Owners of flats and small houses want the floors vacuumed and the hard floors mopped while they are out. A consumer brand will sell a robot vacuum and mop for this, and has it made under contract. The robot works alone every day among chair legs, cables, hair, dust and spilt water, on hard floors and short carpet. It maps the rooms and cleans in rows, also in the dark. It must not fall down stairs or wedge itself under low furniture. Owners empty the dust, fill the water and clear wound hair without tools or with one screwdriver.

The brand's charging dock exists already and stays as it is.

The maker moulds and assembles small plastic appliances. It buys motors and electronics in. Its presses take single mouldings up to 400 mm across, and its line works by hand with power screwdrivers, with no time for adjusting.

| Target or limit | Value |
|---|---|
| Yearly volume | 60,000 |
| Body width and length, side bristles apart | 370 mm at most |
| Height | 110 mm at most |
| Mass without water | 3.6 kg at most |
| Suction | 2,000 Pa |
| Dust, water | 600 ml, 250 ml |
| Cleaning time, quiet mode | 180 min |
| Recharge | 5 h at most |
| Travel speed | 0.3 m/s |
| Door thresholds | 20 mm |
| Dock | two sprung contacts 62 mm apart, 50 mm behind the robot's front edge, working 8 to 12 mm above the floor; 19 V, 1.2 A |
| Safety | IEC 60335-1 and 60335-2-2 |
| Factory cost | 70 euros |

---

## What the rooms ask of it

I reckon with 3.2 kg, plus 0.25 kg of water: 34 N on the floor. Carpet drag at 15 % of that is 5 N, and the main brush adds perhaps 1.5 N. A hit at 0.3 m/s carries 0.5 x 3.45 x 0.3² = 0.16 J. With the nose up on a 20 mm sill, the drive wheels must still reach the floor.

## Fitting everything under 110 mm

| Choice | Taken | Alternative, and why it loses |
|---|---|---|
| Finding the way | laser scanner in a turret | A camera in the lid needs light. |
| Fan | upright, beside the dust bin | On top of a bin this tall, its 28 mm would lift the lid to about 97 mm, and the turret 20 mm more: 117 mm. |
| Dust and water | one drawer at the rear | A bin lifted out from above needs a hinged lid, and the tank its own way out. |
| Wheel drive | small brushed motor with gears | A gearless motor must give the wheel's 0.11 N m itself, about 25 times the small motor's 4.5 mN m, at a price the 70 euros won't bear. |

The scanner's slot starts 83 mm above the floor, 3 mm over the lid's crown. The wheels stand 236 mm apart, near the middle. The battery and a trailing caster lie ahead of them; the battery partly balances the water behind. The plan is a square with bulging sides and round corners.

## One set of gears for wheels and side brushes

The wheel needs (5 + 1.5) / 2 x 0.035 = 0.11 N m. Four spur stages give 29/13 x 40/16 x 42/14 x 41/13 = 52.8:1. The side brushes use the last three of these gears and the same motor pinion, at 29.1:1, so they need no gear moulds of their own. That is where the cost target bites hardest.

| Axis | Needs | Gets |
|---|---|---|
| Wheel | 0.11 N m | 4.5 mN m x 52.8 x 0.72 = 0.17 N m |
| Side brush | about 0.02 N m, at 0.1 N a tuft | 1.35 mN m x 29.1 x 0.78 = 0.03 N m |
| Main roller | 1.5 N x 0.0206 m = 0.03 N m | 8.5 mN m x 5 x 0.95 = 0.04 N m |

At the wheel's 0.5 N m peak, the last mesh carries 0.5 / 0.01435 = 35 N. On 6 mm of face at module 0.7, with a form factor of 0.3, that is 28 MPa; moist nylon yields at about 45 MPa, so it stands the short peak.

With half the robot on one wheel, the inner bush carries 17 x 28 / 17.5 = 27 N. Over 6 x 5 mm that is 0.9 MPa at 0.026 m/s, or 0.02 MPa m/s; a sintered bush takes about 1.8. The roller turns at 1,200 rpm and gets ball bearings.

## Wheels that keep hold over a sill

The gearbox is also the swinging arm. Its motor sits on the pivot, so its leads hardly move. The axle is 60.2 mm away and swings 29 degrees: 60.2 x sin 29° = 29 mm of drop, more than the sill's 20 mm. A tension spring pulls with about 16 N at 26.5 mm, which puts 16 x 26.5 / 60.2 = 7 N on the tyre. I estimate 9 N of weight on the lighter wheel, so both arms rest on their upper stops on hard floor. On carpet, the drive force adds 3.25 x 35 / 60.2 = 1.9 N to the spring's 7 N, which leaves next to nothing for the arm's own weight: the spring must be made weaker, and the grip at sills tested with it. At full drop the arm presses a switch, and the drives halt. Nose skids and runners on the caster's fork lead up the sill.

## A brush that follows the floor

A brush fixed to the chassis would lose the floor in hollows and dig into carpet. So roller, motor and belt ride on a deck hinged 50 mm ahead of the roller, free to go 5 mm up and 2.5 mm down. Rubber blades reach 0.6 mm into the floor line and bristles 0.9 mm; on a flat floor, two skids let the deck sink 0.3 mm further at most. A silicone bellows joins the moving throat to the bin's bay. The guard comes off by two finger latches, and the roller lifts out to be cleared of hair.

## Air and water through one drawer

Air passes a flap, the dust room and a pleated filter before it reaches the fan, which therefore runs clean. The bin slides past a soft conical lip at the fan's inlet. The flap falls shut when the fan stops. Behind the dust room lies the tank, with a self-sealing valve that meets a nipple in the bay. A small pump feeds two nozzles over the mop. The mop plate's face is 3 mm above the floor, and the 4 mm cloth is pressed by 1 mm.

## Knowing what it touches

The bumper moves 4 mm and works a switch on each side through a sprung lever. The switch stands 9.5 mm from the lever's pivot, so a full stroke uses less than its 1.5 mm; solid stops take the blow. The turret's guard slides 1.5 mm onto a switch of its own when low furniture catches it. Four infrared sensors look down for stairs.

## Pieces and how they are made

At 60,000 a year, moulds pay for nearly all the plastic. They ask for even walls, about 0.6 degrees of draft (1 degree on the outer skin), and snap arms that open without slides where possible.

| Pieces | Material | Process |
|---|---|---|
| Chassis, board shield, battery door | PC-ABS V0, for the fire clauses | injection moulding |
| Shell, lid, bumper, wheel housings, brush deck | ABS | injection moulding |
| Bin, bin lid, tank cover | clear ABS | injection moulding; the tank cover is welded on |
| Wheel arms, side gear cases, hubs | PC-ABS | injection moulding |
| Gearbox covers | PA6-GF30 | injection moulding |
| Windows | dark PC | injection moulding |
| Gears | acetal and PA6, alternating in the wheel arm | injection moulding |
| Tyres, brush arms, roller sleeve | TPE | moulded over their cores |
| Axles | stainless steel 303 | turned, then milled |
| Caster stem and pin | stainless steel 304 | cold headed; the stem's groove is then turned |
| Charging pads | phosphor bronze, nickel plated | stamped |
| Foam seals, mop cloth | foam, microfibre | die cut |

The shell and chassis shrink differently. The six screw sockets are therefore slots 1.2 mm longer than wide, aimed at the robot's middle. The shell centres itself, and the line adjusts nothing.

## Bought parts, leads and hoses

Motors, fan, scanner, pump, battery, filter, sensors and switches are bought. The main board lies across the front, with sockets along its edges. Plugs within each other's reach have different pole counts, except the right brush's and the pump's, with two each; one of them must get another key. The two brush motors are the same part, with the left one's leads crossed so that both sweep inward. Hoses are 4 mm outside.

## Order of assembly and service

Wheel modules, side drives, brush deck and bin are built aside. The chassis takes pads, sensors, caster, fan, duct and pump, then deck, drives, bumper levers and bumper strip, then the board and the bin. The shell comes down with the scanner under it; the scanner is plugged in through a hatch that the lid covers. Turret guard, button, lid, bumper, battery, roller, roller guard, side brushes and mop follow. The battery comes out under two screws and each side brush under one. Bin, mop and roller need no tool. The caster is clipped in from inside, so hair on its pin can only be picked out; its fork must be made to pull out.

## Check against the brief

| Target | Verdict |
|---|---|
| Volume | processes suit it; no moulding is over 351 mm across, and the presses take 400 mm; line rate to be tested |
| Width and length | met: 336 mm at most |
| Height | met: 100 mm, or 106 mm once shell, bumper, lid and turret rise with the bin |
| Mass | 3.2 kg estimated; to be weighed |
| Suction | not shown: fan rated 2,000 Pa at 25,000 rpm, and leaks and filter leave less at the floor; it must be stronger, and tested there |
| Dust | missed: 136 x 88 x 50 mm, less seal and ribs, is about 0.58 l; the bin must grow 6 mm taller before release, for 0.58 x 56 / 50 = 0.65 l |
| Water | missed: about 0.24 l brim-full; with the taller bin, 0.24 x 56 / 50 = 0.27 l, but 0.24 x 53 / 50 = 0.25 l up to the fill neck, which reaches 3 mm down; to be measured |
| 180 min | to be tested: 14.4 x 3.35 / 16 W = 3.0 h, with no reserve for ageing, so the pack must hold more or the quiet mode draw less |
| Recharge | to be tested: 3.35 / 0.9 = 3.7 h plus the taper, about 4.5 h |
| Speed | met: 4,350 / 52.8 = 82 rpm, 0.30 m/s at 0.17 N m, more than carpet asks |
| Daily work | life not shown: up to 3 h a day is 1,100 h a year, for which the brushed motors must be rated and tested |
| 20 mm threshold | not shown: the wheel motors' current limit must rise first; then to be tested |
| Dock | met: pads 62 mm apart, 9.45 mm above the floor, reaching from 43 to 56 mm behind the front edge |
| Safety, stairs, spilt water, low furniture | to be tested; a rail 77 to 80 mm up clears the bumper's lip and can wedge on the lid, so the lip must rise to the lid's crown |
| 70 euros | not costed, which must be done before release; shared gears and brushed motors serve it |

The threshold is the main doubt. At a square 20 mm edge, a 35 mm wheel radius asks for friction of tan 65° = 2.1, so the tread blocks must hook the edge; a bevelled sill is easier. With half the robot on it, a wheel also needs 17 x 0.035 x sin 65° = 0.54 N m there, over its 0.5 N m peak, so the motor's current limit must rise. Rubber alone grips at about 1, so if the 2.5 mm blocks slip in the test, the tyre must get deeper lugs, on a smaller hub; these may drum on hard floors. The mop does not lift, so its plate must come off before carpet is cleaned. A magnet in the plate tells the robot that it is on, and the software then keeps off the carpets marked in the map; whether these may wait for a run of their own is a question for the buyer. In the side drives the motor pinion and its wheel are both acetal, a poor pair, taken for the sake of shared moulds. Its wear at 0.4 N of tooth force stays open; if a life test shows any, these pinions must be moulded in PA6. The taller bin isn't in the model yet, which is still 100 mm high. The bin needs a taller filter and bay, and lifts shell, bumper, lid, scanner and turret by 6 mm; the slanted gap between bumper and shell, the latch, the button's plungers, the light pipe and the scanner's lead must then be worked out anew. The tread blocks stay at 2.5 mm until the threshold test.

design.py (build123d, millimetres) builds the pieces and their assembly, and ends with product, the parts list, where each made piece names the folder of its shop programs. Its other words: bodies: what moves as one, the first standing still; joins: how the copies of a body hold; joints: a tree, each at 0 in the pose drawn; stops: copies that meet at the end of a range; couples: gears, screws, belts and cables; followers: pushed along until they touch; rolls: how it runs on the floor; springs: their two ends; cables: drawn only; order: each copy with the way it comes from, and how far; show: about six seconds of the product at work; along: threaded on before the wire is fixed; bends: pressed aside as the other moves; limbs: a latch, tab or flap that bends as part of its piece; yearly: how many are made in a year; spec: the ratings, loads, sizes and flows of such a product; drives: what moves each axis; tools: tool points with their payload. Part 1 of 4:

FILE: design.py
"""The front is toward -y, the robot's left toward +x."""

import math

from build123d import *


SIDES = (1, -1)  # left, right
DRAFT = 0.6
SKIN_DRAFT = 1
WALL = 2.3
SHUT_DRAFT, BLADE_DRAFT = 5, 3  # of edges along which the mould's halves shut on each other: at wide openings, and at notches and snap arms
INSIDE_R, ROOT_R = 1, 0.5  # where walls meet, and at the roots of ribs

# Plan: four side arcs and four corner arcs. Sizes ending in _OFF are offsets from it, outward.
SIDE_R, CORNER_R, CORNER_AT = 327, 131, 31.5
SKIRT_Z, SHOULDER_Z, CREST_Z = 16, 69, 75
TOP_Z, TOP_UNDER_Z = 73, 70.2  # the shell's deck under the lid
CREST_OFF, GROOVE_OFF, LID_OFF = -14.4, -16.8, -23
INNER_OFF, INNER_LOW_Z, INNER_HIGH_Z, INNER_END_Y = -9, 20, 60, -32  # the shell's wall behind the bumper
GAP_SWEEP = 0.84  # the gap runs forward by this much for each mm inward
SHELL_END, BUMPER_END = (4, 0.54), (-7, 0.64)  # y at the shoulder, and lean for each mm down
LOUVRE_Z, LOUVRE_PITCH, LOUVRE_COUNT, LOUVRE_H, LOUVRE_DEPTH = 27.6, 9, 4, 5.8, 1
LOUVRE_Y, LOUVRE_STAGGER, LOUVRE_END_Y = -3.5, 5.8, 78
SLOT_Y, SLOT_H = (24, 73), 1.8  # air slots under the louvres' upper ledges
PORT_ANGLE, PORT_Z, PORT_W, PORT_H, PORT_R, FLANGE_DEPTH = 30, 45, 26, 30, 5, WALL + 0.08  # rear windows

# Lid, turret and button
DOME_Z, DOME_R, LID_WALL = 80, 3000, 2.4
TURRET = (0, -6)
TURRET_TOP, TURRET_BASE_R, TURRET_BORE_R, TURRET_GAP = 100, 36.2, 33.3, 1.7  # the base has the body's plan, that far from the middle to a side
GATE_FLAT = 0.3  # on the rim of the turret's cap, down in its seam, for the stub of the gate
TURRET_TAB_W, TURRET_TAB_R = 8, 30.7  # the four barbed tabs that snap the cap into the guard, and the radius inside them
SCAN_Z, SCAN_H, POST_ANGLE, POST_SPAN = 83, 7.5, -72, 6
ARM_ANGLES = (90, 210, 330)
STAR, DISH = (41, (31, 27), (79.5, 16), 82), (62, (80, 20), 83.8)  # radius between two arms, corners, radius at the tip
STAR_GROOVE, STAR_GROOVE_W = (42, 73), 2.2
GUARD_EAR_R, GUARD_EARS, GUARD_EAR_T, GUARD_EAR_W, GUARD_POST = 48, (90, 228, 312), 1.4, 12, (4.4, 74.55)  # slotted ears, on posts of that diameter and top
TURRET_TRAVEL, TURRET_SWITCH, TURRET_FINGER = 1.5, (-47, -35.3, 59.7), (6, 2.4)  # a hit pushes the guard back onto a switch under the deck
BUTTON_Y, BUTTON_D, BUTTON_PEG_X, KEY_SPREAD = -93, 42, 28.5, 16
KEY_H, KEY_GAP, KEY_TILT = 5, 0.3, 2.4  # the tact switches under the button, pressed by 0.37 at that tilt; the skirt lets it go on to 0.85
ROCKER_Z, ROCKER_ARM = TOP_Z + 2, (1.2, 1)  # its axis, and the section of its torsion arms
LAMP = (-33, -94)
NOTCH_W = 7.5
SHELL_GATE, HATCH = (14, 56), (-52, -24, -66, -48.5)  # the scanner is plugged in through the hatch
LID_HOOKS = [(s * x, y) for s in SIDES for x, y in ((58, -124), (92, -92), (40, 130), (112, 44))]
LID_BARB, LID_RAMP, LID_BAR = 0.8, 0.5, (36, 1.3)  # each hook catches under a springy bar of the deck

# Bumper
BUMPER_Z, BUMPER_WALL, BUMPER_TRAVEL, LIP_Z, LIP_UNDER_Z = 32, 2.7, 4, 75.8, 73.3
WINDOW_Z, WINDOW_END_Y, WINDOW_T, WINDOW_SINK, WINDOW_REBATE = (37.3, 64.2), (-53, -37.5), 2, 0.5, 0.8
STRIP_Z, STRIP_OFF, STRIP_AHEAD, LEDGE_T, LEDGE_OFF = 21.5, 2, 3.5, 2, -3.2
MULLIONS, SPIGOT_OFF, SPIGOT_Z = (-158, -120, -95, -85, -60, -22), -2.8, 28  # by the wall's normal; each ends in a spigot, screwed to the strip from below
SIDE_PLAY, SLOT_ARM_W, END_GUIDE = 2, 20, (138, -83.5)  # the bumper's play to each side, its slotted arms, and where chassis and shell guide its ends
EYES = (-105, -90, -75)  # infrared sensors behind the window
POST, POST_D, POST_Z = (36, -143), 6, BUMPER_Z + 0.3  # carries a lever and a slotted arm
LEVER_Z, LEVER_T, LEVER_HUB_Z, LEVER_TIP_ANGLE, LEVER_TIP_R = 25, 3, 20.1, -72, 3
LEVER_SPRING_X, LEVER_SPRING_Y, LEVER_SPRING_D = 60, (-150, -128), 5
BUMP_SWITCH, SWITCH_HOLES, SWITCH_T, PLUNGER, SWITCH_GAP = (45.5, -138, 22), (5, 3.25), 5.8, 1.5, 0.2
SKID_ANGLE, SKID_T, SKID_Z = -86.3, 2.2, (22, 25)  # by the wall's normal; the height of the face that stops the bumper

# Chassis and what stands on it
UNDER_Z, FLOOR_Z, SEAT_Z = 10, 12.5, 19.5
TOWERS = [(s * x, y) for s in SIDES for x, y in ((86, -129), (79, -70), (103, 127.5))]
TOWER_Z, TOWER_SLOT, TOWER_CLEAR = 60, 1.2, 3.4  # the towers' sockets and screw holes are slots, that much longer than wide
FLOOR_RIBS, RIB_T, RIB_Z = [(41, 155, -88, -88), (38, 125, -118, -118), (70, 70, -128, -47), (94, 140, 106, 106), (106, 106, 108, 125)], 1.7, 16.2
PILOT, SMALL_PILOT, SWITCH_PILOT, CLEAR, SMALL_CLEAR = 2.3, 1.75, 1.6, 3.2, 2.4  # for 2.9, 2.2 and 2 thread-forming screws
BOSS_D, SMALL_BOSS_D, EAR_T = 6.2, 4.8, 2
CASTER_Y, CASTER_TRAIL, CASTER_D, CASTER_W, WELL_R, WELL_Z, STEM_BOSS_Z = -122, 8, 18, 12, 21, 26.1, 36
CASTER_PIN, RUNNER_Z = (3, 18), (10.4, 2.6)
STEM_D, STEM_Z, CLIP_GROOVE = 4, (18.6, STEM_BOSS_Z + 0.1, 38), (3.2, 0.65)  # the groove is for a DIN 6799 clip
PACK, PACK_Y = (72, 38, 38), -72  # 2 x 2 cells of 18 x 65 in their sleeve
PACK_ROOF_Z, DOOR, DOOR_SCREWS = 51.5, (100, 46), [(44.5, PACK_Y), (-44.5, PACK_Y - 15)]
DOOR_HOLE, DOOR_SINK = 3.7, 6.3  # for ISO 7050 countersunk screws of 2.9, flush with the belly that slides over sills
PACK_SOCKET, SOCKET_CUTOUT = (-43, -74, 38), (7.3, 13.4)  # under the roof of a pocket beside the pack
PAD_AT, PAD_W, PAD_T, PAD_Z, PAD_Y = (31, -108), 10, 0.5, (9.45, 17.5), (-20, -4.5, 4)  # screw; tip, riser and tail from it
PAD_BEND_R, PAD_TUCK = 1.5, 1.3  # its tip is tucked under the floor
CLIFFS = [(s * x, y, s * way) for s in SIDES for x, y, way in ((66, -136.5, 1), (129, -76, -1))]  # place, and the side of its foot
CLIFF_NOSE, CLIFF_FOOT = (16, 6), (13.5, 4.5)
SENSOR_Z, SENSOR_FOOT, WALL_EYE = 38, 7, -148
BOARD_Z, BOARD_T, BOARD_X, BOARD_Y, BOARD_R, BOARD_HOLE = 59.5, 1.6, 55, (-141, -51), 4, 2.7
BOARD_SCREWS = [(s * x, y) for s in SIDES for x, y in ((32, -64), (13, -132))]
BOARD_RESTS = [(0, -87), (32, -87), (-32, -87)]
SHIELD_Z, SHIELD_T, SHIELD_FOOT, SHIELD_MARGIN = 69.4, 1.7, 1.7, 3.5
SPEAKER, SPEAKER_EAR = (-140, 62), 13
SCANNER_Z, SCANNER_R, SCANNER_TOWER_R, SCANNER_HEAD_R = 64, 33, 31.2, 30.4
SCANNER_EARS, SCANNER_MOTOR_X = [(-18, -41), (18, -41), (-34, 19), (34, 19)], -47

# Gear train: module, pinion teeth, wheel teeth. The side drives use the last three meshes' gears.
MESHES = [(0.5, 13, 29), (0.5, 16, 40), (0.6, 14, 42), (0.7, 13, 41)]
SHIFT, BACKLASH = 0.25, 0.08
SHAFTS = [sum(m * (a + b) / 2 for m, a, b in MESHES[:k]) for k in range(5)]  # motor, three pins, axle
REACH = SHAFTS[4]
SIDE_MOTOR_AT = SHAFTS[2] - MESHES[1][0] * (MESHES[0][1] + MESHES[1][2]) / 2
LOW, HIGH = (2.2, 6.2), (7, 13)  # the two gear levels, above the case's floor
CASE_T, CASE_H, COVER_TOP, CASE_R = 2, 13.3, 17, (15.5, 18.8)
ARM_SCREWS = [(u, s * v) for s in SIDES for u, v in ((-8.4, 8.7), (50.5, 15.1))]
SIDE_SCREWS = [(u, s * v) for s in SIDES for u, v in ((31, 13.6), (50.5, 15.1))]
PIN_D, PIN_Z, PIN_L = 2, -0.6, 16
AXLE_D, AXLE_HEX, AXLE_FLAT, AXLE_Z, AXLE_TIP_D = 5.95, 5, 1.8, (-11.2, -5.2, 2, HIGH[1], 16.8), 3.95  # a hexagon for the hub, a flat for the gear
AXLE_KEY, PINION_GATE_R, WEB_GATE_R = 10, 3.2, 6.5  # the gears' pin gates lie outside the bosses that they run on
BUSH, BUSH_BOSS_D, AXLE_TAP, COVER_SEAT, MOTOR_TAP = (6, 9, 5), 13, 5, 15.1, 4
PINION_L, PINION_BORE, MOTOR_SHAFT_D, MOTOR_BOSS_D, MOTOR_SCREW_V = 5.5, 1.94, 2, 6.2, 8.5

# Wheel modules
WHEEL_D, WHEEL_W, WHEEL_X, AXLE_Y, RIM_R, TREADS, TREAD_DEPTH = 70, 18, 118, 12, 30.5, 20, 2.5
PIVOT_Y, PIVOT_Z, ARM_X, ARM_DROP = AXLE_Y - REACH, WHEEL_D / 2, 131, 29
COLLAR_D, COLLAR_BORE_R, TRUNNION_D, LUG, LUG_D, LUG_FOOT, LUG_RIB = 29.2, 12.3, 7, (-5.5, 26.5), 4, (-9, 3, 14), 3.5
HOUSING_PLAN = [(89, -67.5), (151, -67.5), (151, 35), (131, 35), (131, 51), (105, 51), (105, -31), (89, -31)]
HOUSING_R = [3.5, 6, 3.5, -1, 3.5, 3.5, -1, 3.5]  # at each corner of the plan; negative where it is hollow
HOUSING_T, HOUSING_Z, SADDLE_X = 1.8, 56.5, (114, 116.1)
HOUSING_SCREWS = [(98, -72), (99, -26.5), (139, 39.5)]
ARM_SPRING_X, ARM_SPRING_D, ARM_HOOK_Y, ARM_HOOK_W, ARM_HOOK_T, ARM_HOOK_H, ARM_BARB = 135.5, 7, 28, 3, 4, 6.5, 1.6
ARM_CHEEK_X, ARM_CHEEK_Y, ARM_CHEEK_H = (1, 2.9), (-3.5, 5), 4  # from the hook: two cheeks brace it against the spring's steady pull, under the spring's eye
LUG_BARB_Z = ARM_SPRING_X + 1.5 - ARM_X
CABLE_NOTCH, CABLE_FORK = (-57, -45, 30), (91.2, 105.5, -41, 69.5)  # open below, for the motor's lead; two blades on the roof that hold the harness
DROP_SWITCH = (121.5, -37.9, 58.3)

# Side brushes
BRUSH_AT, BRUSH_R, BRUSH_ARM_R, BRUSH_ARM_Z = (106, -103), 76, 43, 7.6
BRUSH_KNEE, BRUSH_DROOP, BRUSH_HUB_R = 34, 18, 10  # from that radius on, the rubber arms point down: a free tuft would reach 7 below the floor
ON_SLOPE = {r: BRUSH_ARM_Z - (r - BRUSH_KNEE) * math.tan(math.radians(BRUSH_DROOP)) for r in (BRUSH_KNEE + 1, BRUSH_ARM_R, BRUSH_ARM_R + 1, BRUSH_R)}
TUFT = [(r, ON_SLOPE[r], 1.4, 1) for r in (BRUSH_KNEE + 1, BRUSH_ARM_R + 1)] + [(52, 2.3, 1.9, 1), (62, 1.1, 2.5, 1.1), (BRUSH_R, 1.1, 4, 1.1)]  # as the floor bends it: radius, height, half sizes
BRUSH_ANGLES = {1: -90, -1: -80}
SIDE_Z, SIDE_EAR = 18.5, (28, 21.5)

# Brush deck
ROLLER_Y, ROLLER_R, CORE_R, SLEEVE_R, CORE_X = -8, 20, 7.5, 10.4, (-67, 72)
BLADE_R, BRISTLE_R, ROLLER_TWIST = 20.6, 20.9, 45  # both reach into the floor; each row is a V whose ends lead its middle by that angle
CHAMBER_R, CHAMBER_X, DECK_T, DECK_LOW_Z, PLATE_X = 21.5, 75, 2, 5.5, 77.5
DECK_PIVOT_Y, DECK_FLOAT, DECK_ARM_X, DECK_KEEPER = -58, 5.7, (44, 56), (59.3, -62.9)
DECK_PIN_D, DECK_STOP_Y, KEEPER_Z, DECK_SAG = 4, 24.5, 22.2, 2.9
THROAT_W, THROAT_Z, THROAT_Y, THROAT_BEAD, CUFF_Y = 50, (27, 41), 19.6, (18, 0.8), (15.7, 18.4)  # half length and height of the beads behind the bellows' cuff
THROAT_FOLD, THROAT_HOLE, THROAT_FLANGE, INLET_SEAL = 7, 7.2, 9.5, (6, 13.5)  # offsets from the throat
BELLOWS_T, FLANGE_T, INLET_SEAL_T = 0.6, 0.8, 6
GUARD_Z, GUARD_HOOK_X, GUARD_REAR, GUARD_SKID_Z = 3, 38, 18.2, 0.3
GUARD_RAMP = [(-25.5, GUARD_Z), (-42.5, UNDER_Z + 2)]  # leads from inside the chassis to the guard's sole, and lifts the deck over a sill
TONGUE_Y, TONGUE_Z, TONGUE_W, TONGUE_T, TOE = -36.6, 9.3, 8, 2.4, 2  # two rigid tongues in front
CATCH_Y, CATCH_Z, CATCH_W, CATCH_BARB = 21.3, (7, 9), 6.4, 0.8  # two tabs behind, which the deck's pinch latches hold
DECK_OPENING = (-87, 88, -45, 20.6)
LIP_L, LIP_SECTION = 140, [(8, 3), (8, 2), (12, 0.2), (13, 0.6), (10.5, 2), (15, 2), (15, 3)]
BELT_PITCH, BELT_TEETH, BELT_SPAN, BELT_LEAN, BELT_X = 1.5, (11, 55), 38.3, 32, (79, 84)
BELT_SCREW, BELT_COVER_X = (25, 14.5), 87
SQUARE, CORE_BORE, CAP_X, CAP_W = 6.4, 9, (-80, -69.4), 14
BEARING, PULLEY_BEARING_X, CAP_BEARING_X = (4, 9, 4), 80.6, -73.6
ROLLER_MOTOR_SCREW = 8

# Bin, tank, fan and water
BIN_Z, BIN_T, BIN_X, BIN_STEP_X, BIN_Y, TANK_Y = (12.7, 64.5), 2, 91.5, -70, 34.2, 124
BIN_R, TANK_R, BIN_FOOT_R, LID_SEAL, LID_SEAL_T, LID_SQUEEZE = 8, 1.5, 2, 4, 5, 1.2
BIN_GATE, GATE_GROOVE = (0, 95), (12, 0.7)  # the stub of the bin's sprue runs in a groove of the bay's floor, that wide and deep
BIN_CATCH_X, BIN_CATCH_W, BIN_CATCH_H, BIN_BARB = (-46, 68), 12, 8.6, 0.8  # at each, the lid lies under a tab behind and latches in front
FLAP_Z, FLAP_W, FLAP_H, FLAP_T, FLAP_PIN_D, FLAP_OPEN = 45, 55.6, 21, 1.2, 1.8, 93.5
BAY_SENSOR, BIN_MAGNET, MOP_MAGNET, MAGNET = (-78, 62), (-63.5, 48), (-78, 76), (6, 3)  # two Hall switches tell that the bin and the mop are in
BAY_Z, BAY_T, BAY_X, BAY_Y = 67.5, 2.95, (-91.3, -69.9, 92.3), (30.4, 123, 140)
FILTER_X, FILTER_TOP, FILTER_SEAL, FILTER_SQUEEZE = (68, 80), 60.9, 3, 0.9
FILL_AT, FILL_D, PLUG_D, PLUG_TAB, PLUG_TETHER, STUD_D = (-55, 141), 12, 18, (19, 8), (20, 4), 3
VALVE_AT, VALVE_D, NIPPLE_D = (-81, 21), 8, 4
LATCH_X, LATCH_Y, LATCH_Z, LATCH_TRAVEL, LATCH_SEAT_Z = 15, (147.2, 153.7, 163.2), (44, 64.4), 3.6, 28
LATCH_LIP = (9, 3)  # half width and height of the lip that the finger draws the bin by
FAN_Y, FAN_Z, FAN_R, FAN_X, FAN_INLET_D = 94, 41, 27, (95.6, 116, 124), 24
FAN_EARS = [(120.5, 73), (120, 114.5)]
OUTLET_X, OUTLET_TOP, GASKET_D, GASKET_T = (97.8, 115.2), 30, 42, 4.7
GASKET_X = FAN_X[0] - 0.2  # its seat on the fan; the bin bends its lip back by 0.6
EXHAUST_FOAM, BATTERY_PAD = (41.8, 11.8, 8), (50, 16, 2)
DUCT_X, DUCT_Y, DUCT_Z, DUCT_T = (96, 147), (51.6, 66.5), 63, 1.6
DUCT_EARS = [(133, 71), (143, 48)]
PUMP_AT, PUMP_EAR, PUMP_Z, PUMP_PORTS = (-108, 86), 14.5, 32, [(6, -12), (0, -20), (-6, -12)]
NOZZLE_AT, NOZZLE_Z = (100, 45), 15.8
MOP_Z, CLOTH_T = 3, 4  # the floor presses the cloth by a quarter
MOP_T, MOP_OFF, MOP_HOOK, MOP_PEG, MOP_TAB = 2.8, -14, (121, 98), (104, 88), (15, 162)
MOP_HOOK_W, MOP_HOOK_T, MOP_BARB, MOP_RAMP = 12, 1.6, 0.8, 0.6
MOP_HOOK_H = SEAT_Z + 0.1 - MOP_Z - MOP_T
MOP_FRONT, TAPE, TAPE_Y = (105, 40, 56), (170, 16, 0.8), (70, 118)
DRIPS = (-80, -40, 0, 40, 80)

# Sockets on the main board: edge, place along it, and poles. Plugs within each other's reach differ, unless their pins are alike.
SOCKETS = {"left wheel": ("left", -64, 6), "fan": ("left", -81, 4), "left brush": ("left", -95, 2), "left sensors": ("left", -126, 8),
           "right wheel": ("right", -64, 6), "battery": ("right", -82, 3), "right brush": ("right", -97, 2), "pump": ("right", -108, 2), "right sensors": ("right", -126, 8),
           "roller": ("rear", 38, 2), "speaker": ("rear", 0, 2), "bay": ("rear", -12, 5), "bumper": ("front", 0, 6), "dock": ("front", 31, 3)}
SCANNER_SOCKET, SCANNER_POLES = (-36, -55.5), 7  # upright, under a hatch in the shell's deck

# Outside diameter, wire, active coils and free length
SPRINGS = {"arm": (ARM_SPRING_D, 0.8, 42, 45), "lever": (LEVER_SPRING_D, 0.4, 14, 27), "latch": (6, 0.5, 8, 23)}


def tan(angle):
    return math.tan(math.radians(angle))


def polar(r, angle, at=(0, 0)):
    return at[0] + r * math.cos(math.radians(angle)), at[1] + r * math.sin(math.radians(angle))


def lean(z):
    """Offset of the outer wall at height z."""
    return -(z - SKIRT_Z) * tan(SKIN_DRAFT)


def outline(off, z, ahead=0):
    """The body's plan at an offset; ahead stretches its front half."""
    corners = [Vector(x * CORNER_AT, y * CORNER_AT - ahead * (y < 0), z) for x, y in ((1, -1), (1, 1), (-1, 1), (-1, -1))]
    sides = []
    for a, b in zip(corners, corners[1:] + corners[:1]):
        out = (b - a).normalized().cross(Vector(0, 0, 1))
        centre = (a + b) / 2 - out * math.sqrt((SIDE_R - CORNER_R) ** 2 - (b - a).length ** 2 / 4)
        sides.append([centre + way.normalized() * (SIDE_R + off) for way in (a - centre, out, b - centre)])
    arcs = []
    for side, after, corner in zip(sides, sides[1:] + sides[:1], corners[1:] + corners[:1]):
        middle = corner + ((side[2] + after[0]) / 2 - corner).normalized() * (CORNER_R + off)
        arcs += [Edge.make_three_point_arc(*side), Edge.make_three_point_arc(side[2], middle, after[0])]
    return Wire(arcs)


def stack(*rows, ahead=0):
    """A solid through the plan at rows of (z, offset)."""
    return Solid.make_loft([outline(off, z, ahead) for z, off in rows], ruled=True)


def station(normal, off, z, ahead=0):
    """The place on the plan where the wall faces that way, with X outward."""
    axis = round(normal / 90) * 90
    if abs(normal - axis) < math.degrees(math.asin(CORNER_AT / (SIDE_R - CORNER_R))):
        x, y = polar(SIDE_R + off, normal, polar(CORNER_AT - math.sqrt((SIDE_R - CORNER_R) ** 2 - CORNER_AT**2), axis))
    else:
        x, y = polar(CORNER_R + off, normal, [math.copysign(CORNER_AT, v) for v in polar(1, normal)])
    return Pos(x, y - ahead, z) * Rot(0, 0, normal)


def rise(sketch, z0, z1, draft=DRAFT):
    """A flat sketch extruded from z0 up or down to z1, narrowing by its draft."""
    solid = Solid.extrude(sketch.face().moved(Pos(0, 0, z0)), (0, 0, z1 - z0))
    walls = [f for f in solid.faces() if abs(f.normal_at().Z) < 0.01]
    return solid.draft(walls, Plane((0, 0, z0), z_dir=(0, 0, z1 - z0)), draft) if draft else solid


def polygon(points, r=0):
    with BuildSketch() as sketch:
        Polygon(*points, align=None)
        if r:
            fillet(sketch.vertices(), r)
    return sketch.sketch


def rounded(corners):
    """A polygon of corners (x, y, radius)."""
    with BuildSketch() as sketch:
        Polygon(*[corner[:2] for corner in corners], align=None)
        for x, y, r in corners:
            fillet(sketch.vertices().sort_by_distance((x, y, 0))[0], r)
    return sketch.sketch


def slab(x0, x1, y0, y1, z0, z1, draft=DRAFT, r=0):
    """A rib, pad or pocket that starts on z0."""
    (x0, x1), (y0, y1) = sorted((x0, x1)), sorted((y0, y1))
    return rise(polygon([(x0, y0), (x1, y0), (x1, y1), (x0, y1)], r), z0, z1, draft)


def box(x0, x1, y0, y1, z0, z1, r=0):
    return slab(x0, x1, y0, y1, z0, z1, 0, r)


def rod(x, y, d, z0, z1):
    return Solid.make_cylinder(d / 2, abs(z1 - z0), Plane((x, y, min(z0, z1))))


def peg(x, y, d, z0, z1, draft=DRAFT):
    """A drafted boss or core pin that starts on z0 and is d across at z1."""
    return Solid.make_cone(d / 2 + abs(z1 - z0) * tan(draft), d / 2, abs(z1 - z0), Plane((x, y, z0), z_dir=(0, 0, z1 - z0)))


def turned(points):
    """A profile of (r, z) revolved about Z."""
    return Solid.revolve(polygon(points).face().moved(Rot(90, 0, 0)), 360, Axis.Z)


def along_x(solid):
    """What was drawn with x, y, z for y, z, x."""
    return solid.moved(Plane.YZ.location)


def along_y(solid):
    """What was drawn with x, y, z for x, z, -y."""
    return solid.moved(Plane.XZ.location)


def hull(a, ra, b, rb):
    """Two circles on the x axis, and their common tangents."""
    angle = 90 + math.degrees(math.asin((rb - ra) / (b - a)))
    with BuildSketch() as sketch:
        with BuildLine():
            first = ThreePointArc(polar(ra, angle, (a, 0)), (a - ra, 0), polar(ra, -angle, (a, 0)))
            second = ThreePointArc(polar(rb, -angle, (b, 0)), (b + rb, 0), polar(rb, angle, (b, 0)))
            Line(first @ 1, second @ 0)
            Line(second @ 1, first @ 0)
        make_face()
    return sketch.sketch


def cut(tools):
    add(tools, mode=Mode.SUBTRACT)


def keep(tool):
    add(tool, mode=Mode.INTERSECT)


def sharp_corners(part):
    """Each edge at which two faces meet at 45 degrees or more, and whether it is hollow."""
    sides = {}
    for face in part.faces():
        for edge in face.edges():
            sides.setdefault(edge, []).append((edge, face.normal_at(edge @ 0.5)))
    turns = [(pair[0][0], pair[0][1].cross(pair[-1][1]).dot(pair[0][0] % 0.5)) for pair in sides.values()]
    return [(edge, turn < 0) for edge, turn in turns if abs(turn) > 0.7]


def inside_corners(part):
    return ShapeList(edge for edge, hollow in sharp_corners(part) if hollow)


def upright_corners(part):
    return ShapeList(edge for edge, _ in sharp_corners(part) if abs((edge % 0.5).Z) > 0.9)


def blunted(solid, z, r):
    """The solid with its edges at that height rounded."""
    return solid.solid().fillet(r, [edge for edge in solid.edges() if all(abs((edge @ t).Z - z) < 0.001 for t in (0, 0.4, 1))])


def rooted(rib, ground):
    """A rib or wall with round roots, where it stands on that plane."""
    block = box(-400, 400, -400, 400, -9, 0).moved(ground.location)
    body = (rib + block).solid()
    return body.fillet(ROOT_R, [edge for edge in inside_corners(body) if abs(ground.to_local_coords(edge @ 0.5).Z) < 0.001]) - block


def ceiling(z):
    return Plane((0, 0, z), z_dir=(0, 0, -1))


def pilots(places, top, depth, d=PILOT):
    """Pilot holes for thread-forming screws, each with a lead-in; a negative depth goes upward."""
    way = math.copysign(1, depth)
    hole = turned([(0, way), (d / 2 + 0.4, way), (d / 2 + 0.4, 0), (d / 2 + 0.03, -0.5 * way), (d / 2 + 0.03 - abs(depth) * tan(0.52), -depth), (0, -depth)])
    cut([hole.moved(Pos(x, y, top)) for x, y in places])


def press_seat(x, d, z0, z1, draft=0):
    """A press seat on the x axis that is entered at z0, through a lead-in, and is d across at z1."""
    way, grip = math.copysign(1, z1 - z0), 3.8
    return turned([(0, z0), (d / 2 + 0.3, z0), (d / 2 + grip * tan(draft), z1 - grip * way), (d / 2, z1), (0, z1)]).moved(Pos(x, 0))


def waisted(d, half):
    """A bore that both mould halves form, d across where they meet."""
    return peg(0, 0, d, half, 0) + peg(0, 0, d, -half, 0)


def tapered(profile, width):
    """A side view (x, z) made solid: that wide on z = 0, and narrower above."""
    half = width / 2 + 9 * tan(BLADE_DRAFT)
    return along_y(rise(polygon(profile), -width, width, 0)) & slab(-9, 9, -half, half, -9, 20, BLADE_DRAFT)


def hook(width, height, thick=1.3, barb=0.55, nose=2.2, ramp=0):
    """A snap arm that stands on z = 0, with its barb toward +x at that height. With a ramp under the barb, a pull frees it."""
    back, tip = height * tan(DRAFT), height + ramp
    return tapered([(-back, 0), (0, height), (barb, tip), (barb, tip + 0.4), (-0.2, tip + nose), (-thick, tip + nose), (-thick - 2 * back, 0)], width)


def hook_blade(width, height, barb, ramp=0, below=3):
    """The mould's blade under a snap arm's barb, which leaves a window at the arm's foot."""
    tip, reach = height + ramp, barb + 0.1
    return tapered([(-(height + below) * tan(DRAFT), -below), (reach + (tip + below) * tan(BLADE_DRAFT), -below), (reach, tip), (barb, tip), (0, height)], width)


def behind_gap(end, more=0):
    """All that lies behind one edge of the slanted gap between bumper and shell."""
    y, slope = end
    edge = lambda x, z: y + more + GAP_SWEEP * (abs(x) - 164) + slope * (z - SHOULDER_Z)
    return Solid.make_loft([Wire.make_polygon([(x, edge(x, z), z) for x in (-200, -140, 140, 200)] + [(200, 220, z), (-200, 220, z)]) for z in (0, 90)], ruled=True)


def louvres():
    """The grooves of both flanks, seen from the side, and the slots in them."""
    grooves, slots = [], []
    for k in range(LOUVRE_COUNT):
        y, z = LOUVRE_Y + k * LOUVRE_STAGGER, LOUVRE_Z + k * LOUVRE_PITCH
        top = z + LOUVRE_H
        shape = polygon([(y - 1, z), (LOUVRE_END_Y, z), (LOUVRE_END_Y, top), (y + 2.8, top)], 1.6)
        grooves.append(along_x(rise(shape, -180, 180, 0)))
        slots += [box(s * 145, s * 180, *SLOT_Y, top - SLOT_H, top) for s in SIDES]
    return grooves, slots


def port_place(side):
    """A rear window's place, with Z across the robot, the way its mould slide moves, and X toward the rear."""
    wall = station(90 - side * (90 - PORT_ANGLE), lean(PORT_Z), PORT_Z) * Rot(0, -SKIN_DRAFT, 0) * Plane.YZ.location
    return wall * Rot(0, 0, 90 - 90 * side) * Rot(0, -PORT_ANGLE, 0)


def port_prism(grow, z0, z1, draft=DRAFT):
    x, y = PORT_W / 2 * math.cos(math.radians(PORT_ANGLE)) + grow, PORT_H / 2 + grow
    return slab(-x, x, -y, y, z0, z1, draft, PORT_R)


def port_opening(side, reach=14):
    return port_prism(0, -14, reach, 0).moved(Plane(port_place(side).position, x_dir=(0, 1, 0), z_dir=(side, 0, 0)).location)


def guard_ears():
    return [polar(GUARD_EAR_R, a, TURRET) for a in GUARD_EARS]


def turret_plan(off, z0, z1, draft=0):
    """The turret's base, grown by that much."""
    factor = TURRET_BASE_R / station(0, 0, 0).position.X
    return rise(Face(outline(off / factor, 0)).scale(factor), z0, z1, draft)


def over_battery_socket(z0, z1):
    """The room that the board's tallest socket takes."""
    y = SOCKETS["battery"][1]
    return box(-BOARD_X - 2, 17 - BOARD_X, y - 7.5, y + 7.5, z0, z1, 2)


def front_opening():
    """The shell is open behind the bumper."""
    return slab(-200, 200, -200, INNER_END_Y, SKIRT_Z, INNER_HIGH_Z, SHUT_DRAFT)


def shell_mouth():
    """The mouth of the bin bay."""
    return slab(-BIN_X - 1.1, BIN_X + 1.1, 120, 200, SKIRT_Z - 1, BIN_Z[1] + BIN_T + 0.5)


def make_upper_shell():
    shoulder = lean(SHOULDER_Z)
    rear = stack((SKIRT_Z, 0), (SHOULDER_Z, shoulder), (CREST_Z, CREST_OFF), (CREST_Z, GROOVE_OFF), (TOP_Z, GROOVE_OFF - 0.7))
    rear_room = blunted(blunted(stack((SKIRT_Z - 1, -WALL), (67.4, shoulder - WALL), (72.6, -15), (TOP_UNDER_Z, -19)), 67.4, INSIDE_R), 72.6, INSIDE_R)
    front = stack((INNER_LOW_Z, INNER_OFF), (67.5, INNER_OFF - 0.7), (TOP_Z, -21.5))
    front_room = blunted(stack((SKIRT_Z - 1, INNER_OFF - 2), (66.2, INNER_OFF - 2.9), (TOP_UNDER_Z, -21.8)), 66.2, INSIDE_R)
    grooves, slots = louvres()
    under_grooves = stack((SKIRT_Z, -LOUVRE_DEPTH), (SHOULDER_Z, shoulder - LOUVRE_DEPTH))
    with BuildPart() as shell:
        add(rear & behind_gap(SHELL_END))
        add(front)
        cut(rear_room & behind_gap(SHELL_END, 3))
        cut(front_room)
        cut(rear_room & box(-200, 200, -200, 200, 0, INNER_LOW_Z))
        fillet(inside_corners(shell.part).filter_by(lambda edge: edge.length > 40).sort_by(lambda edge: abs(edge.center().X))[-2:], INSIDE_R)  # inside the gap's slanted walls
        cut(front_opening())
        cut(shell_mouth())
        cut([groove - under_grooves for groove in grooves])
        cut(slots)
        cut([port_opening(s) for s in SIDES])
        # Bosses, the latch's catch, the bin's guides, the deck's stop and the gate's pad
        inside = stack((40, -1.5), (68.3, -2), (73.7, CREST_OFF), (TOP_Z - 0.5, -19)) & behind_gap(SHELL_END, 1)
        inside += stack((40, INNER_OFF - 1), (67, INNER_OFF - 1.5), (TOP_Z - 0.5, -22.5))
        add([peg(x, y, BOSS_D, CREST_Z, TOWER_Z) & inside for x, y in TOWERS])
        add(slab(-10, 10, LATCH_Y[1] + 0.15, LATCH_Y[1] + 2.1, 72, BIN_Z[1] + BIN_T + 0.5))
        add([peg(x, y, SMALL_BOSS_D, TOP_Z - 1, SCANNER_Z + EAR_T) for x, y in SCANNER_EARS + guard_ears()[1:]])
        add(peg(*guard_ears()[0], SMALL_BOSS_D, TOP_Z - 1, 67))
        ribs = [slab(x - 0.8, x + 0.8, 36, 136, TOP_Z - 1, BIN_Z[1] + BIN_T + 0.5) for x in (-62, 62)] + [slab(-71, -69, ROLLER_Y - 9, ROLLER_Y + 5, TOP_Z - 1, deck_stop_z())]
        add([rooted(rib, ceiling(TOP_UNDER_Z)) for rib in ribs])
        add([peg(s * END_GUIDE[0], END_GUIDE[1], 3.4, 66, POST_Z) + (peg(s * END_GUIDE[0], END_GUIDE[1], 4.2, TOP_Z, 65) & inside) for s in SIDES])
        add(peg(*SHELL_GATE, 8, TOP_Z - 1, CREST_Z, 10))
        # The turret guard's posts, its spring's trough and its switch's pegs
        (_, front, _), (_, rear, z) = spring_ends("turret")
        half = LEVER_SPRING_D / 2 + 0.2
        add([peg(x, y, GUARD_POST[0], TOP_Z - 1, GUARD_POST[1]) for x, y in guard_ears()] + switch_pegs(switch_place(TURRET_SWITCH, 1), TOP_Z - 1))
        add([slab(-half - 1.5, half + 1.5, rear - 14, rear + 2, TOP_Z - 1, CREST_Z), slab(-half - 1.5, half + 1.5, front - 2, rear + 2, TOP_Z - 1, TOP_UNDER_Z - 1)])
        cut(slab(-half, half, front - 0.5, rear + 0.04, z + 3, z - LEVER_SPRING_D / 2 - 0.05))
        cut(peg(*SHELL_GATE, 4.5, TOP_UNDER_Z - 1, CREST_Z - 2.6, 10))
        pilots(TOWERS, TOWER_Z, -8.5)
        pilots(SCANNER_EARS, SCANNER_Z + EAR_T, -5.6, SMALL_PILOT)
        pilots(guard_ears(), GUARD_POST[1], 6.6, SMALL_PILOT)
        pilots([switch_hole(switch_place(TURRET_SWITCH, 1), -1)], TURRET_SWITCH[2] + SWITCH_T, -6.7, SWITCH_PILOT)
        # Openings in the deck
        through = TOP_UNDER_Z - 0.5, TOP_Z + 1
        openings = [rod(*TURRET, 2 * SCANNER_R + 0.6, *through), rod(*LAMP, 3.8, *through)]
        openings += [rod(0, BUTTON_Y + s * KEY_SPREAD, 6, *through) for s in SIDES]
        openings += [rod(s * BUTTON_PEG_X, BUTTON_Y, 2.65, *through) for s in SIDES]
        (x, y, _), (w, t) = TURRET_SWITCH, TURRET_FINGER
        openings += [over_battery_socket(*through), box(*HATCH, *through, 2), box(x - w / 2 - 0.6, x + w / 2 + 0.6, y - PLUNGER - t - 0.8, y + 0.4, *through, 0.5)]
        openings += [box(s * 104, s * 132, AXLE_Y - 18, AXLE_Y + 18, *through, 2) for s in SIDES]
        length, bar = LID_BAR
        openings += [box(x - length / 2, x + length / 2, y + math.copysign(1, y) * a, y + math.copysign(1, y) * b, *through, 0.5) for x, y in LID_HOOKS for a, b in ((-2.4, 0), (bar, bar + 1.5))]
        cut(openings)
    return shell.part


def dome(drop=0):
    """All that lies under the lid's crown."""
    return Solid.make_sphere(DOME_R).moved(Pos(0, 0, DOME_Z - drop - DOME_R) * Rot(0, 90, 0)) & box(-170, 170, -170, 170, 50, 90)


def three_sided(between, *corners, tip):
    """An outline with an arc at each arm's tip and an arc between each two arms."""
    spot = lambda point, arm: polar(math.hypot(*point), arm + math.degrees(math.atan2(point[1], point[0])))
    with BuildSketch() as shape:
        with BuildLine():
            for arm in ARM_ANGLES:
                left, right = [[spot((x, s * y), arm) for x, y in corners] for s in SIDES]
                ThreePointArc(right[-1], polar(tip, arm), left[-1])
                ThreePointArc(left[0], polar(between, arm + 60), spot((corners[0][0], -corners[0][1]), arm + 120))
                if len(corners) > 1:
                    Line(*left)
                    Line(*right)
        make_face()
        fillet(shape.vertices(), 6 if len(corners) > 1 else 12)
    return shape.sketch


def dish(grow=0, drop=0):
    """The three-sided dish in the lid, with the star that stands in it."""
    rim, star = [three_sided(between + by, *[(x + by * (x > 50), y + by) for x, y in corners], tip=tip + by) for (between, *corners, tip), by in ((DISH, grow), (STAR, -grow))]
    pocket = rise(rim, 70, 84, 0) - rise(star, 69, 85, 0)
    for arm in ARM_ANGLES:
        pocket = pocket.split(Plane((*polar(DISH[0], arm + 60), DOME_Z - 1.2 - drop), z_dir=(*polar(-0.06, arm + 60), 1)), Keep.TOP)
    return pocket.moved(Pos(*TURRET))


def make_lid():
    star = [Pos(*TURRET) * Rot(0, 0, a) for a in ARM_ANGLES]
    with BuildPart() as lid:
        add(stack((TOP_Z, LID_OFF), (DOME_Z + 1, LID_OFF - 0.4)))
        keep(dome())
        fillet([e for e in lid.edges() if e.bounding_box().min.Z > TOP_Z + 1 and e.bounding_box().max.Z < DOME_Z - 2], 1.4)
        room = stack((TOP_Z - 1, LID_OFF - 2.2), (DOME_Z, LID_OFF - 2.4)) & dome(LID_WALL)
        cut(room - dish(1.5, LID_WALL))
        cut(dish())
        groove = box(*STAR_GROOVE, -STAR_GROOVE_W / 2, STAR_GROOVE_W / 2, 70, 85, 1)
        cut([groove.moved(place) - dome(0.6) for place in star])
        cut([turret_plan(TURRET_GAP, 70, 85).moved(Pos(*TURRET)), rod(0, BUTTON_Y, BUTTON_D + 0.8, 70, 85), rod(*LAMP, 2, 70, 85)])
        cut(box(-NOTCH_W / 2, NOTCH_W / 2, -145, -139, TOP_Z - 1, TOP_Z + 1.3))
        # Snap hooks and props
        catch = TOP_UNDER_Z - 0.05
        arm = polygon([(-2, 76), (-2, catch - 2.5), (-1, catch - 2.5), (0, catch - LID_RAMP - 0.4), (0, catch - LID_RAMP), (-LID_BARB, catch), (-LID_BARB, TOP_Z), (0, TOP_Z), (0, 76)])
        arm = along_x(rise(arm, -4, 4, 0))
        add([arm.moved(Pos(x, y + math.copysign(LID_BARB - 0.1, y)) * Rot(0, 0, 180 * (y < 0))) & dome(1) for x, y in LID_HOOKS])
        add([peg(*polar(95, a), 2.4, 77, TOP_Z) for a in (0, 45, 90, 135, 180, 225, 315)])
    return lid.part


def window_opening(less=0):
    """The front window's opening, which widens toward the front by its draft."""
    (z0, z1), (y0, y1) = WINDOW_Z, WINDOW_END_Y
    flare = 130 * tan(0.55)
    with BuildSketch() as side_view:
        Polygon((-180, z0 - flare + less), (y0 - less, z0 + less), (y1 - less, z1 - less), (-180, z1 + flare - less), align=None)
        fillet(side_view.vertices().sort_by(Axis.X)[-1], 6)
        fillet(side_view.vertices().filter_by(lambda v: abs(v.X - y0) < 1 and v.Y < z0 + 1), 9)
    return along_x(rise(side_view.sketch, -180, 180, 0))


def wall_at(depth):
    """All that lies deeper than this under the outer wall."""
    return stack((SKIRT_Z, -depth), (CREST_Z, lean(CREST_Z) - depth))


def window_rebate():
    return window_opening(-WINDOW_REBATE) - wall_at(WINDOW_SINK)


def spigots():
    return [tuple(station(a, SPIGOT_OFF, 0).position)[:2] for a in MULLIONS]


def make_bumper():
    shoulder, behind = lean(SHOULDER_Z), WINDOW_SINK + WINDOW_T + 0.05
    skin = stack((BUMPER_Z, lean(BUMPER_Z)), (SHOULDER_Z, shoulder), (74.2, -13.4), (LIP_Z - 0.4, -13.6), (LIP_Z, -14), (LIP_Z, -16.3), (LIP_UNDER_Z, -16.5))
    room = stack((BUMPER_Z - 1, lean(BUMPER_Z - 1) - BUMPER_WALL), (67.5, lean(67.5) - BUMPER_WALL), (LIP_UNDER_Z, -15.5))
    ribs = stack((BUMPER_Z, lean(BUMPER_Z) - behind), (68.8, lean(68.8) - behind)) - stack((BUMPER_Z - 1, -5.26), (69, -5.64))
    with BuildPart() as bumper:
        add(skin)
        cut(room)
        cut(behind_gap(BUMPER_END))
        cut([window_opening(), window_rebate()])
        # Mullions that back the window and meet the shell at the end of the travel, and their spigots
        add([ribs & slab(x - math.copysign(2.9, x), x - math.copysign(2.9, x) * math.sin(math.radians(a)), y - 3.2, y + 6, 70, BUMPER_Z) for (x, y), a in zip(spigots(), MULLIONS)])
        add([peg(x, y, SMALL_BOSS_D, BUMPER_Z, SPIGOT_Z) for x, y in spigots()])
        pilots(spigots(), SPIGOT_Z, -6, SMALL_PILOT)
    return bumper.part


def make_front_window():
    with BuildPart() as window:
        add(wall_at(WINDOW_SINK) - wall_at(WINDOW_SINK + WINDOW_T))
        keep(window_opening(0.05))
    return window.part


def eye_places():
    return [station(a, -8.2, BUMPER_Z + 6) for a in EYES]


def foot(place):
    """Where an infrared sensor's screw stands."""
    return tuple((place * Pos(-SENSOR_FOOT, 0, 0)).position)[:2]


def bumper_slot():
    """It ends in a V, which centres the bumper, and turns a push from the side into one onto the levers."""
    r = POST_D / 2
    half, apex, front = r + SIDE_PLAY, r * math.sqrt(2), -BUMPER_TRAVEL - r - 0.5
    return rounded([(0, apex, r), (-half, apex - half, r), (-half, front, r), (half, front, r), (half, apex - half, r)])


def make_bumper_strip():
    under, (x, y), (guide_x, guide_y) = BUMPER_Z - LEDGE_T, POST, END_GUIDE
    skin = stack((STRIP_Z, STRIP_OFF), (under + 0.3, STRIP_OFF - 0.15), (BUMPER_Z, -1.5), ahead=STRIP_AHEAD)
    with BuildPart() as strip:
        add(skin)
        cut(blunted(stack((STRIP_Z - 1, 0), (under, -0.15), ahead=STRIP_AHEAD), under, INSIDE_R))
        cut(stack((under - 1, LEDGE_OFF), (BUMPER_Z + 1, LEDGE_OFF - 0.1)))
        cut(behind_gap(BUMPER_END, -3))
        # Slotted arms, end tongues, sensor seats, and cups for the bumper's spigots
        add([box(s * x - SLOT_ARM_W / 2, s * x + SLOT_ARM_W / 2, -164, y + 8, under, BUMPER_Z, 4) & skin for s in SIDES])
        add([box(s * (guide_x - 3.5), s * (guide_x + 14), guide_y - 9, guide_y + 8.5, under, BUMPER_Z, 3) & skin for s in SIDES])
        add([box(-11, 7, -5, 5, under - BUMPER_Z - 6, -6, 2).moved(place) for place in eye_places()])
        add([peg(*foot(place), 5.4, BUMPER_Z - 1, BUMPER_Z + 6) for place in eye_places()])
        add([peg(a, b, 7.8, BUMPER_Z, SPIGOT_Z - 1.5) & skin for a, b in spigots()])
        cut([peg(a, b, SMALL_BOSS_D + 0.3, BUMPER_Z + 1, SPIGOT_Z) for a, b in spigots()] + [rod(a, b, SMALL_CLEAR, STRIP_Z, BUMPER_Z) for a, b in spigots()])
        cut([rise(bumper_slot(), under - 1, BUMPER_Z + 1, 0).moved(Pos(s * x, y)) for s in SIDES])
        pilots([foot(place) for place in eye_places()], BUMPER_Z + 6, 6.5, SMALL_PILOT)
    return strip.part


def port_wall(depth):
    """All that lies deeper than this under a rear window's outer face."""
    return along_y(rod(0, -CORNER_R + 0.5, 2 * (CORNER_R - 0.5 - depth), -30, 30)).moved(Rot(0, PORT_ANGLE, 0))


def make_rear_window():
    with BuildPart() as window:
        add(port_prism(-0.02, -14, 14) & port_wall(0))
        add(port_prism(1.6, 14, -14) & port_wall(FLANGE_DEPTH))  # flange
        cut(port_wall(WALL + 1.3))
    return window.part


def scan_slot(inner=TURRET_BORE_R - 1.2, outer=TURRET_BASE_R + 1):
    """One of the turret's three windows, about +x."""
    span = 120 - POST_SPAN
    section = polygon([(inner, SCAN_Z), (outer, SCAN_Z), (outer, SCAN_Z + SCAN_H), (inner, SCAN_Z + SCAN_H)])
    slot = Solid.revolve(section.face().moved(Rot(90, 0, 0)), span, Axis.Z)
    ends = [e for e in slot.edges().filter_by(GeomType.LINE) if abs(e.tangent_at().Z) < 0.1]
    return slot.fillet(1.2, ends).moved(Rot(0, 0, -span / 2))

def make_turret_guard():
    bore, seat, ears = TURRET_BORE_R, TURRET_TOP - 2, [polar(GUARD_EAR_R, a) for a in GUARD_EARS]
    (x, y, low), (w, t), half = TURRET_SWITCH, TURRET_FINGER, GUARD_EAR_W / 2
    face, end = y - PLUNGER - SWITCH_GAP - TURRET[1], GUARD_EAR_R + half
    with BuildPart() as guard:
        add(turret_plan(0.1, TOP_Z, 81.6, DRAFT))
        fillet(guard.edges().group_by(Axis.Z)[-1], 1.4)
        add(turned([(0, 79), (35.45, 79), (35.2, SCAN_Z + SCAN_H), (34.4, TURRET_TOP - 0.4), (34.1, TURRET_TOP), (0, TURRET_TOP)]))
        # Slotted ears, the spring's tongue, and the arm and finger that press the switch
        with BuildSketch(Plane.XY.offset(TOP_Z)):
            with Locations(*[Rot(0, 0, a) for a in GUARD_EARS]):
                add(polygon([(bore, -half), (end, -half), (end, half), (bore, half)], 2))
            with Locations((0, end)):
                Rectangle(2.4, 6)
            with Locations(*[(a, b - TURRET_TRAVEL / 2) for a, b in ears]):
                SlotCenterToCenter(TURRET_TRAVEL - 0.2, GUARD_POST[0] + 0.25, rotation=90, mode=Mode.SUBTRACT)
        extrude(amount=GUARD_EAR_T)
        add(rise(polygon([(-29, -17), (x - w / 2, face + 1), (x - w / 2, face - t), (x + w, face - t), (-25, -23)]), TOP_Z, TOP_Z + 3))
        add(slab(x - w / 2, x + w / 2, face - t, face, TOP_Z, low + 1.4))
        cut(turned([(0, TURRET_TOP), (bore, TURRET_TOP), (bore - 0.05, seat), (32, seat), (32.03, seat - 1.2), (bore - 0.8, seat - 1.2), (bore - 0.55, SCAN_Z - 0.3),
                    (bore + 0.05, 82), (bore + 0.1, 80), (bore + 1, TOP_Z), (0, TOP_Z)]))
        cut([turret_plan(-2.5, TOP_Z, 79.4, DRAFT)] + [scan_slot().moved(Rot(0, 0, POST_ANGLE + 60 + k * 120)) for k in range(3)])
    return guard.part


def make_turret_cap():
    r, top, seat = TURRET_BORE_R - 0.3, TURRET_TOP + 0.1, TURRET_TOP - 2
    with BuildPart() as cap:
        with BuildSketch(Plane.XZ):
            Polygon((0, top - 0.7), (0, top - 2.5), (TURRET_TAB_R, top - 2.5), (TURRET_TAB_R + 0.1, seat - 2.6), (31.8, seat - 2.6), (32.35, seat - 1.55), (32.35, seat - 1.25), (31.9, seat - 1.25),
                    (31.9, seat), (r, seat), (r, top - 0.3), (r - 0.4, top), (r - 1.2, top), (29.5, top - 0.7), align=None)
        revolve()
        with PolarLocations(0, 4):
            cut(slab(TURRET_TAB_W / 2, r + 1, TURRET_TAB_W / 2, r + 1, seat - 3, seat) - rod(0, 0, 2 * TURRET_TAB_R, seat - 4, top))
        cut(box(r - GATE_FLAT, r + 1, -10, 10, seat - 1, top + 1))
    return cap.part


def make_button():
    r, (w, t) = BUTTON_D / 2, ROCKER_ARM
    low = ROCKER_Z - t / 2
    with BuildPart() as button:
        add(peg(0, BUTTON_Y, BUTTON_D - 0.1, low, DOME_Z + 1) & dome(-0.3))
        cut(peg(0, BUTTON_Y, BUTTON_D - 3.2, low - 1, DOME_Z) & dome(1.6))
        cut(box(-17.3, 17.3, BUTTON_Y - 0.65, BUTTON_Y + 0.65, 70, 85, 0.6) - dome(0.2))
        # Two plungers, two lugs that rock on the deck and bear the push, and two torsion arms on pegs that the lid shuts in
        add([peg(0, BUTTON_Y + s * KEY_SPREAD, 3, 77.8, BOARD_Z + BOARD_T + KEY_H + KEY_GAP) for s in SIDES])
        add([along_x(rod(BUTTON_Y, ROCKER_Z, 2 * (ROCKER_Z - TOP_Z), s * (r - 1.55), s * (r - 0.25))) for s in SIDES])
        add([box(s * (r - 1), s * BUTTON_PEG_X, BUTTON_Y - w / 2, BUTTON_Y + w / 2, low, low + t) for s in SIDES])
        pin = turned([(0, TOP_UNDER_Z), (1, TOP_UNDER_Z), (1.25, TOP_UNDER_Z + 0.4), (1.25, TOP_Z), (2.2, TOP_Z), (2.2, 77), (0, 77)])
        add([pin.moved(Pos(s * BUTTON_PEG_X, BUTTON_Y)) & dome(LID_WALL + 0.05) for s in SIDES])
    return button.part


def make_light_pipe():
    top = DOME_Z - math.hypot(*LAMP) ** 2 / (2 * DOME_R)
    with BuildPart() as pipe:
        add(peg(0, 0, 2.9, top - LID_WALL - 0.1, BOARD_Z + BOARD_T + 1.6))
        add(rod(0, 0, 1.95, top - LID_WALL - 0.1, top))
    return pipe.part


def make_tuft(rows=TUFT):
    """A bundle of nylon bristles, about the brush's axis."""
    with BuildPart() as tuft:
        for x, z, half_w, half_h in rows:
            with BuildSketch(Plane.YZ.offset(x)):
                with Locations((0, z)):
                    RectangleRounded(2 * half_w, 2 * half_h, 0.7)
        loft(ruled=True)
    return tuft.part


def hexagon(across):
    return polygon([polar(across / math.sqrt(3), a) for a in range(30, 360, 60)])


def make_brush_hub():
    """Its three keys lie in the roots of the rubber arms."""
    end, shoulder = SIDE_Z + AXLE_Z[0], SIDE_Z + AXLE_Z[1]
    with BuildPart() as hub:
        add(turned([(0, end - 1.5), (3.6, end - 1.5), (3.7, 3.2), (6, 3.2), (BRUSH_HUB_R, BRUSH_ARM_Z - 1.8), (BRUSH_HUB_R + 0.03, BRUSH_ARM_Z), (5.1, BRUSH_ARM_Z), (5, shoulder - 0.2), (0, shoulder - 0.2)]))
        add([box(BRUSH_HUB_R - 1, BRUSH_HUB_R + 6, -2, 2, BRUSH_ARM_Z - 1, BRUSH_ARM_Z).moved(Rot(0, 0, a)) for a in (0, 120, 240)])
        cut([rise(hexagon(AXLE_HEX + 0.06), end, 20, 0), rod(0, 0, CLEAR, 0, 20)])
    return hub.part


def make_side_brush():
    """Three rubber arms, which fold against a wall or a sill."""
    half = 1.8
    plan = polygon([(BRUSH_HUB_R, -4.5), (28, -3.6), (BRUSH_KNEE, -2.6), (BRUSH_ARM_R, -2.6), (BRUSH_ARM_R, 2.6), (BRUSH_KNEE, 2.6), (28, 3.6), (BRUSH_HUB_R, 4.5)])
    spine = [(0, BRUSH_ARM_Z), (BRUSH_KNEE, BRUSH_ARM_Z), (BRUSH_R, ON_SLOPE[BRUSH_R])]
    side_view = polygon([(r, z - half) for r, z in spine] + [(r, z + half) for r, z in spine[::-1]])
    arm = rise(plan, 0, 20, 0) & along_y(rise(side_view, -9, 9, 0))
    with BuildPart() as brush:
        add(turned([(BRUSH_HUB_R - 2, BRUSH_ARM_Z), (BRUSH_HUB_R, BRUSH_ARM_Z - half), (BRUSH_HUB_R + 3, BRUSH_ARM_Z - half), (BRUSH_HUB_R + 3, BRUSH_ARM_Z + half), (BRUSH_HUB_R - 2, BRUSH_ARM_Z + half)]))
        add([arm.moved(Rot(0, 0, a)) for a in (0, 120, 240)])
        cut([make_brush_hub()] + [make_tuft().moved(Rot(0, 0, a)) for a in (0, 120, 240)])
    return brush.part


def deck_stop_z():
    """The brush deck's roof, floated right up."""
    return ROLLER_R + CHAMBER_R + DECK_T + (ROLLER_Y - DECK_PIVOT_Y) * math.sin(math.radians(DECK_FLOAT))




def gear_outline(module, teeth, shift, phase):
    """Involute teeth of 20 degrees; one of them points along phase."""
    pressure, pitch = math.radians(20), module * teeth / 2
    base, tip, root = pitch * math.cos(pressure), pitch + module * (1 + shift), pitch - module * (1.25 - shift)
    involute = lambda a: math.tan(a) - a
    thickness = module * (math.pi / 2 + 2 * shift * math.tan(pressure)) - BACKLASH
    half = lambda r: math.degrees(thickness / (2 * pitch) + involute(pressure) - involute(math.acos(min(base / r, 1))))
    start = base if base > root + 0.1 else root
    edges = []
    for k in range(teeth):
        middle = phase + 360 * k / teeth
        up, down = [[polar(r, middle + s * half(r)) for r in (root, start, (start + tip) / 2, tip)] for s in (-1, 1)]
        for flank in (up, down):
            edges += [Edge.make_three_point_arc(*flank[1:])] + ([Edge.make_line(*flank[:2])] if start > root else [])
        edges += [Edge.make_line(up[-1], down[-1]), Edge.make_line(down[0], polar(root, middle + 360 / teeth - half(root)))]
    return Face(Wire(edges))


def pinion_teeth(mesh, z0, z1):
    module, teeth, _ = MESHES[mesh]
    return Solid.extrude(gear_outline(module, teeth, SHIFT, 0).moved(Pos(0, 0, z0)), (0, 0, z1 - z0))


def wheel_teeth(mesh, z0, z1):
    module, _, teeth = MESHES[mesh]
    return Solid.extrude(gear_outline(module, teeth, -SHIFT, 180 + 180 / teeth).moved(Pos(0, 0, z0)), (0, 0, z1 - z0))


def web_recess(mesh, hub_r, z0, z1):
    """The ring that is cored out between a gear's hub and rim."""
    module, _, teeth = MESHES[mesh]
    rim, taper = module * (teeth / 2 - 1.5) - 1.4, abs(z1 - z0) * tan(2)
    return turned([(hub_r, z0), (rim, z0), (rim - taper, z1), (hub_r + taper, z1)])


def make_motor_pinion():
    with BuildPart() as pinion:
        add(pinion_teeth(0, 0, PINION_L))
        cut(rod(0, 0, PINION_BORE, -1, PINION_L + 1))
    return pinion.part


def cluster_gear(mesh):
    """The wheel of one mesh and the pinion of the next."""
    with BuildPart() as gear:
        if mesh == 1:
            top = HIGH[0] + LOW[1] - LOW[0]
            add([pinion_teeth(mesh + 1, LOW[0], HIGH[0]), wheel_teeth(mesh, HIGH[0], top), rod(0, 0, 5.6, top, HIGH[1])])
            cut(web_recess(mesh, 2.8, top + 0.01, top - 2.2))
        else:
            add([wheel_teeth(mesh, *LOW), pinion_teeth(mesh + 1, LOW[1], HIGH[1])])
            cut(web_recess(mesh, 2.8, LOW[0] - 0.01, LOW[0] + 2.2))
        cut(waisted(PIN_D + 0.1, 6).moved(Pos(0, 0, (LOW[0] + HIGH[1]) / 2)))
    return gear.part


def make_first_gear():
    return cluster_gear(0)


def make_second_gear():
    return cluster_gear(1)


def make_third_gear():
    return cluster_gear(2)


def make_output_gear():
    """Moulded round the axle."""
    with BuildPart() as gear:
        add(wheel_teeth(3, *HIGH))
        cut(web_recess(3, 4, HIGH[0] - 0.01, HIGH[1] - 2.4))
        add(peg(0, 0, 9.6, HIGH[1] - 1, 0.2))
        cut(make_axle())
    return gear.part


def make_axle():
    end, shoulder, seat, step, tip = AXLE_Z
    r, small = AXLE_D / 2, AXLE_TIP_D / 2
    with BuildPart() as axle:
        with BuildSketch(Plane.XZ):
            Polygon((0, end), (r - 0.3, end), (r, end + 0.3), (r, step), (small, step), (small, tip - 0.3), (small - 0.3, tip), (0, tip), align=None)
        revolve()
        cut([rod(0, 0, 9, end - 1, shoulder) - rise(hexagon(AXLE_HEX), end - 2, 0, 0), box(AXLE_FLAT, 5, -5, 5, seat, seat + AXLE_KEY)])
        cut([rod(0, 0, 3, end - 1, end + AXLE_TAP), rod(0, 0, 2.5, end, end + AXLE_TAP + 1.5)])
    return axle.part


def gear_case(start, screws, pins):
    """The tub of a gearbox, with its pin seats, bush seat and screw bosses."""
    with BuildPart() as case:
        add(rise(hull(start, CASE_R[0], REACH, CASE_R[1]), -CASE_T, CASE_H))
        cut(blunted(rise(hull(start, CASE_R[0] - 1.8, REACH, CASE_R[1] - 1.8), CASE_H, 0), 0, INSIDE_R))
        add([peg(u, v, SMALL_BOSS_D, -1, CASE_H) for u, v in screws])
        add([rod(u, 0, 5, -1, LOW[0] - 0.2) for u in pins] + [peg(REACH, 0, BUSH_BOSS_D - 0.1, -1, -BUSH[2])])
        pilots(screws, CASE_H, CASE_H - 0.5, SMALL_PILOT)
        cut([rod(u, 0, PIN_D + 0.03, PIN_Z, CASE_H) for u in pins] + [press_seat(REACH, BUSH[1] - 0.1, -BUSH[2], 0, DRAFT)])
    return case.part
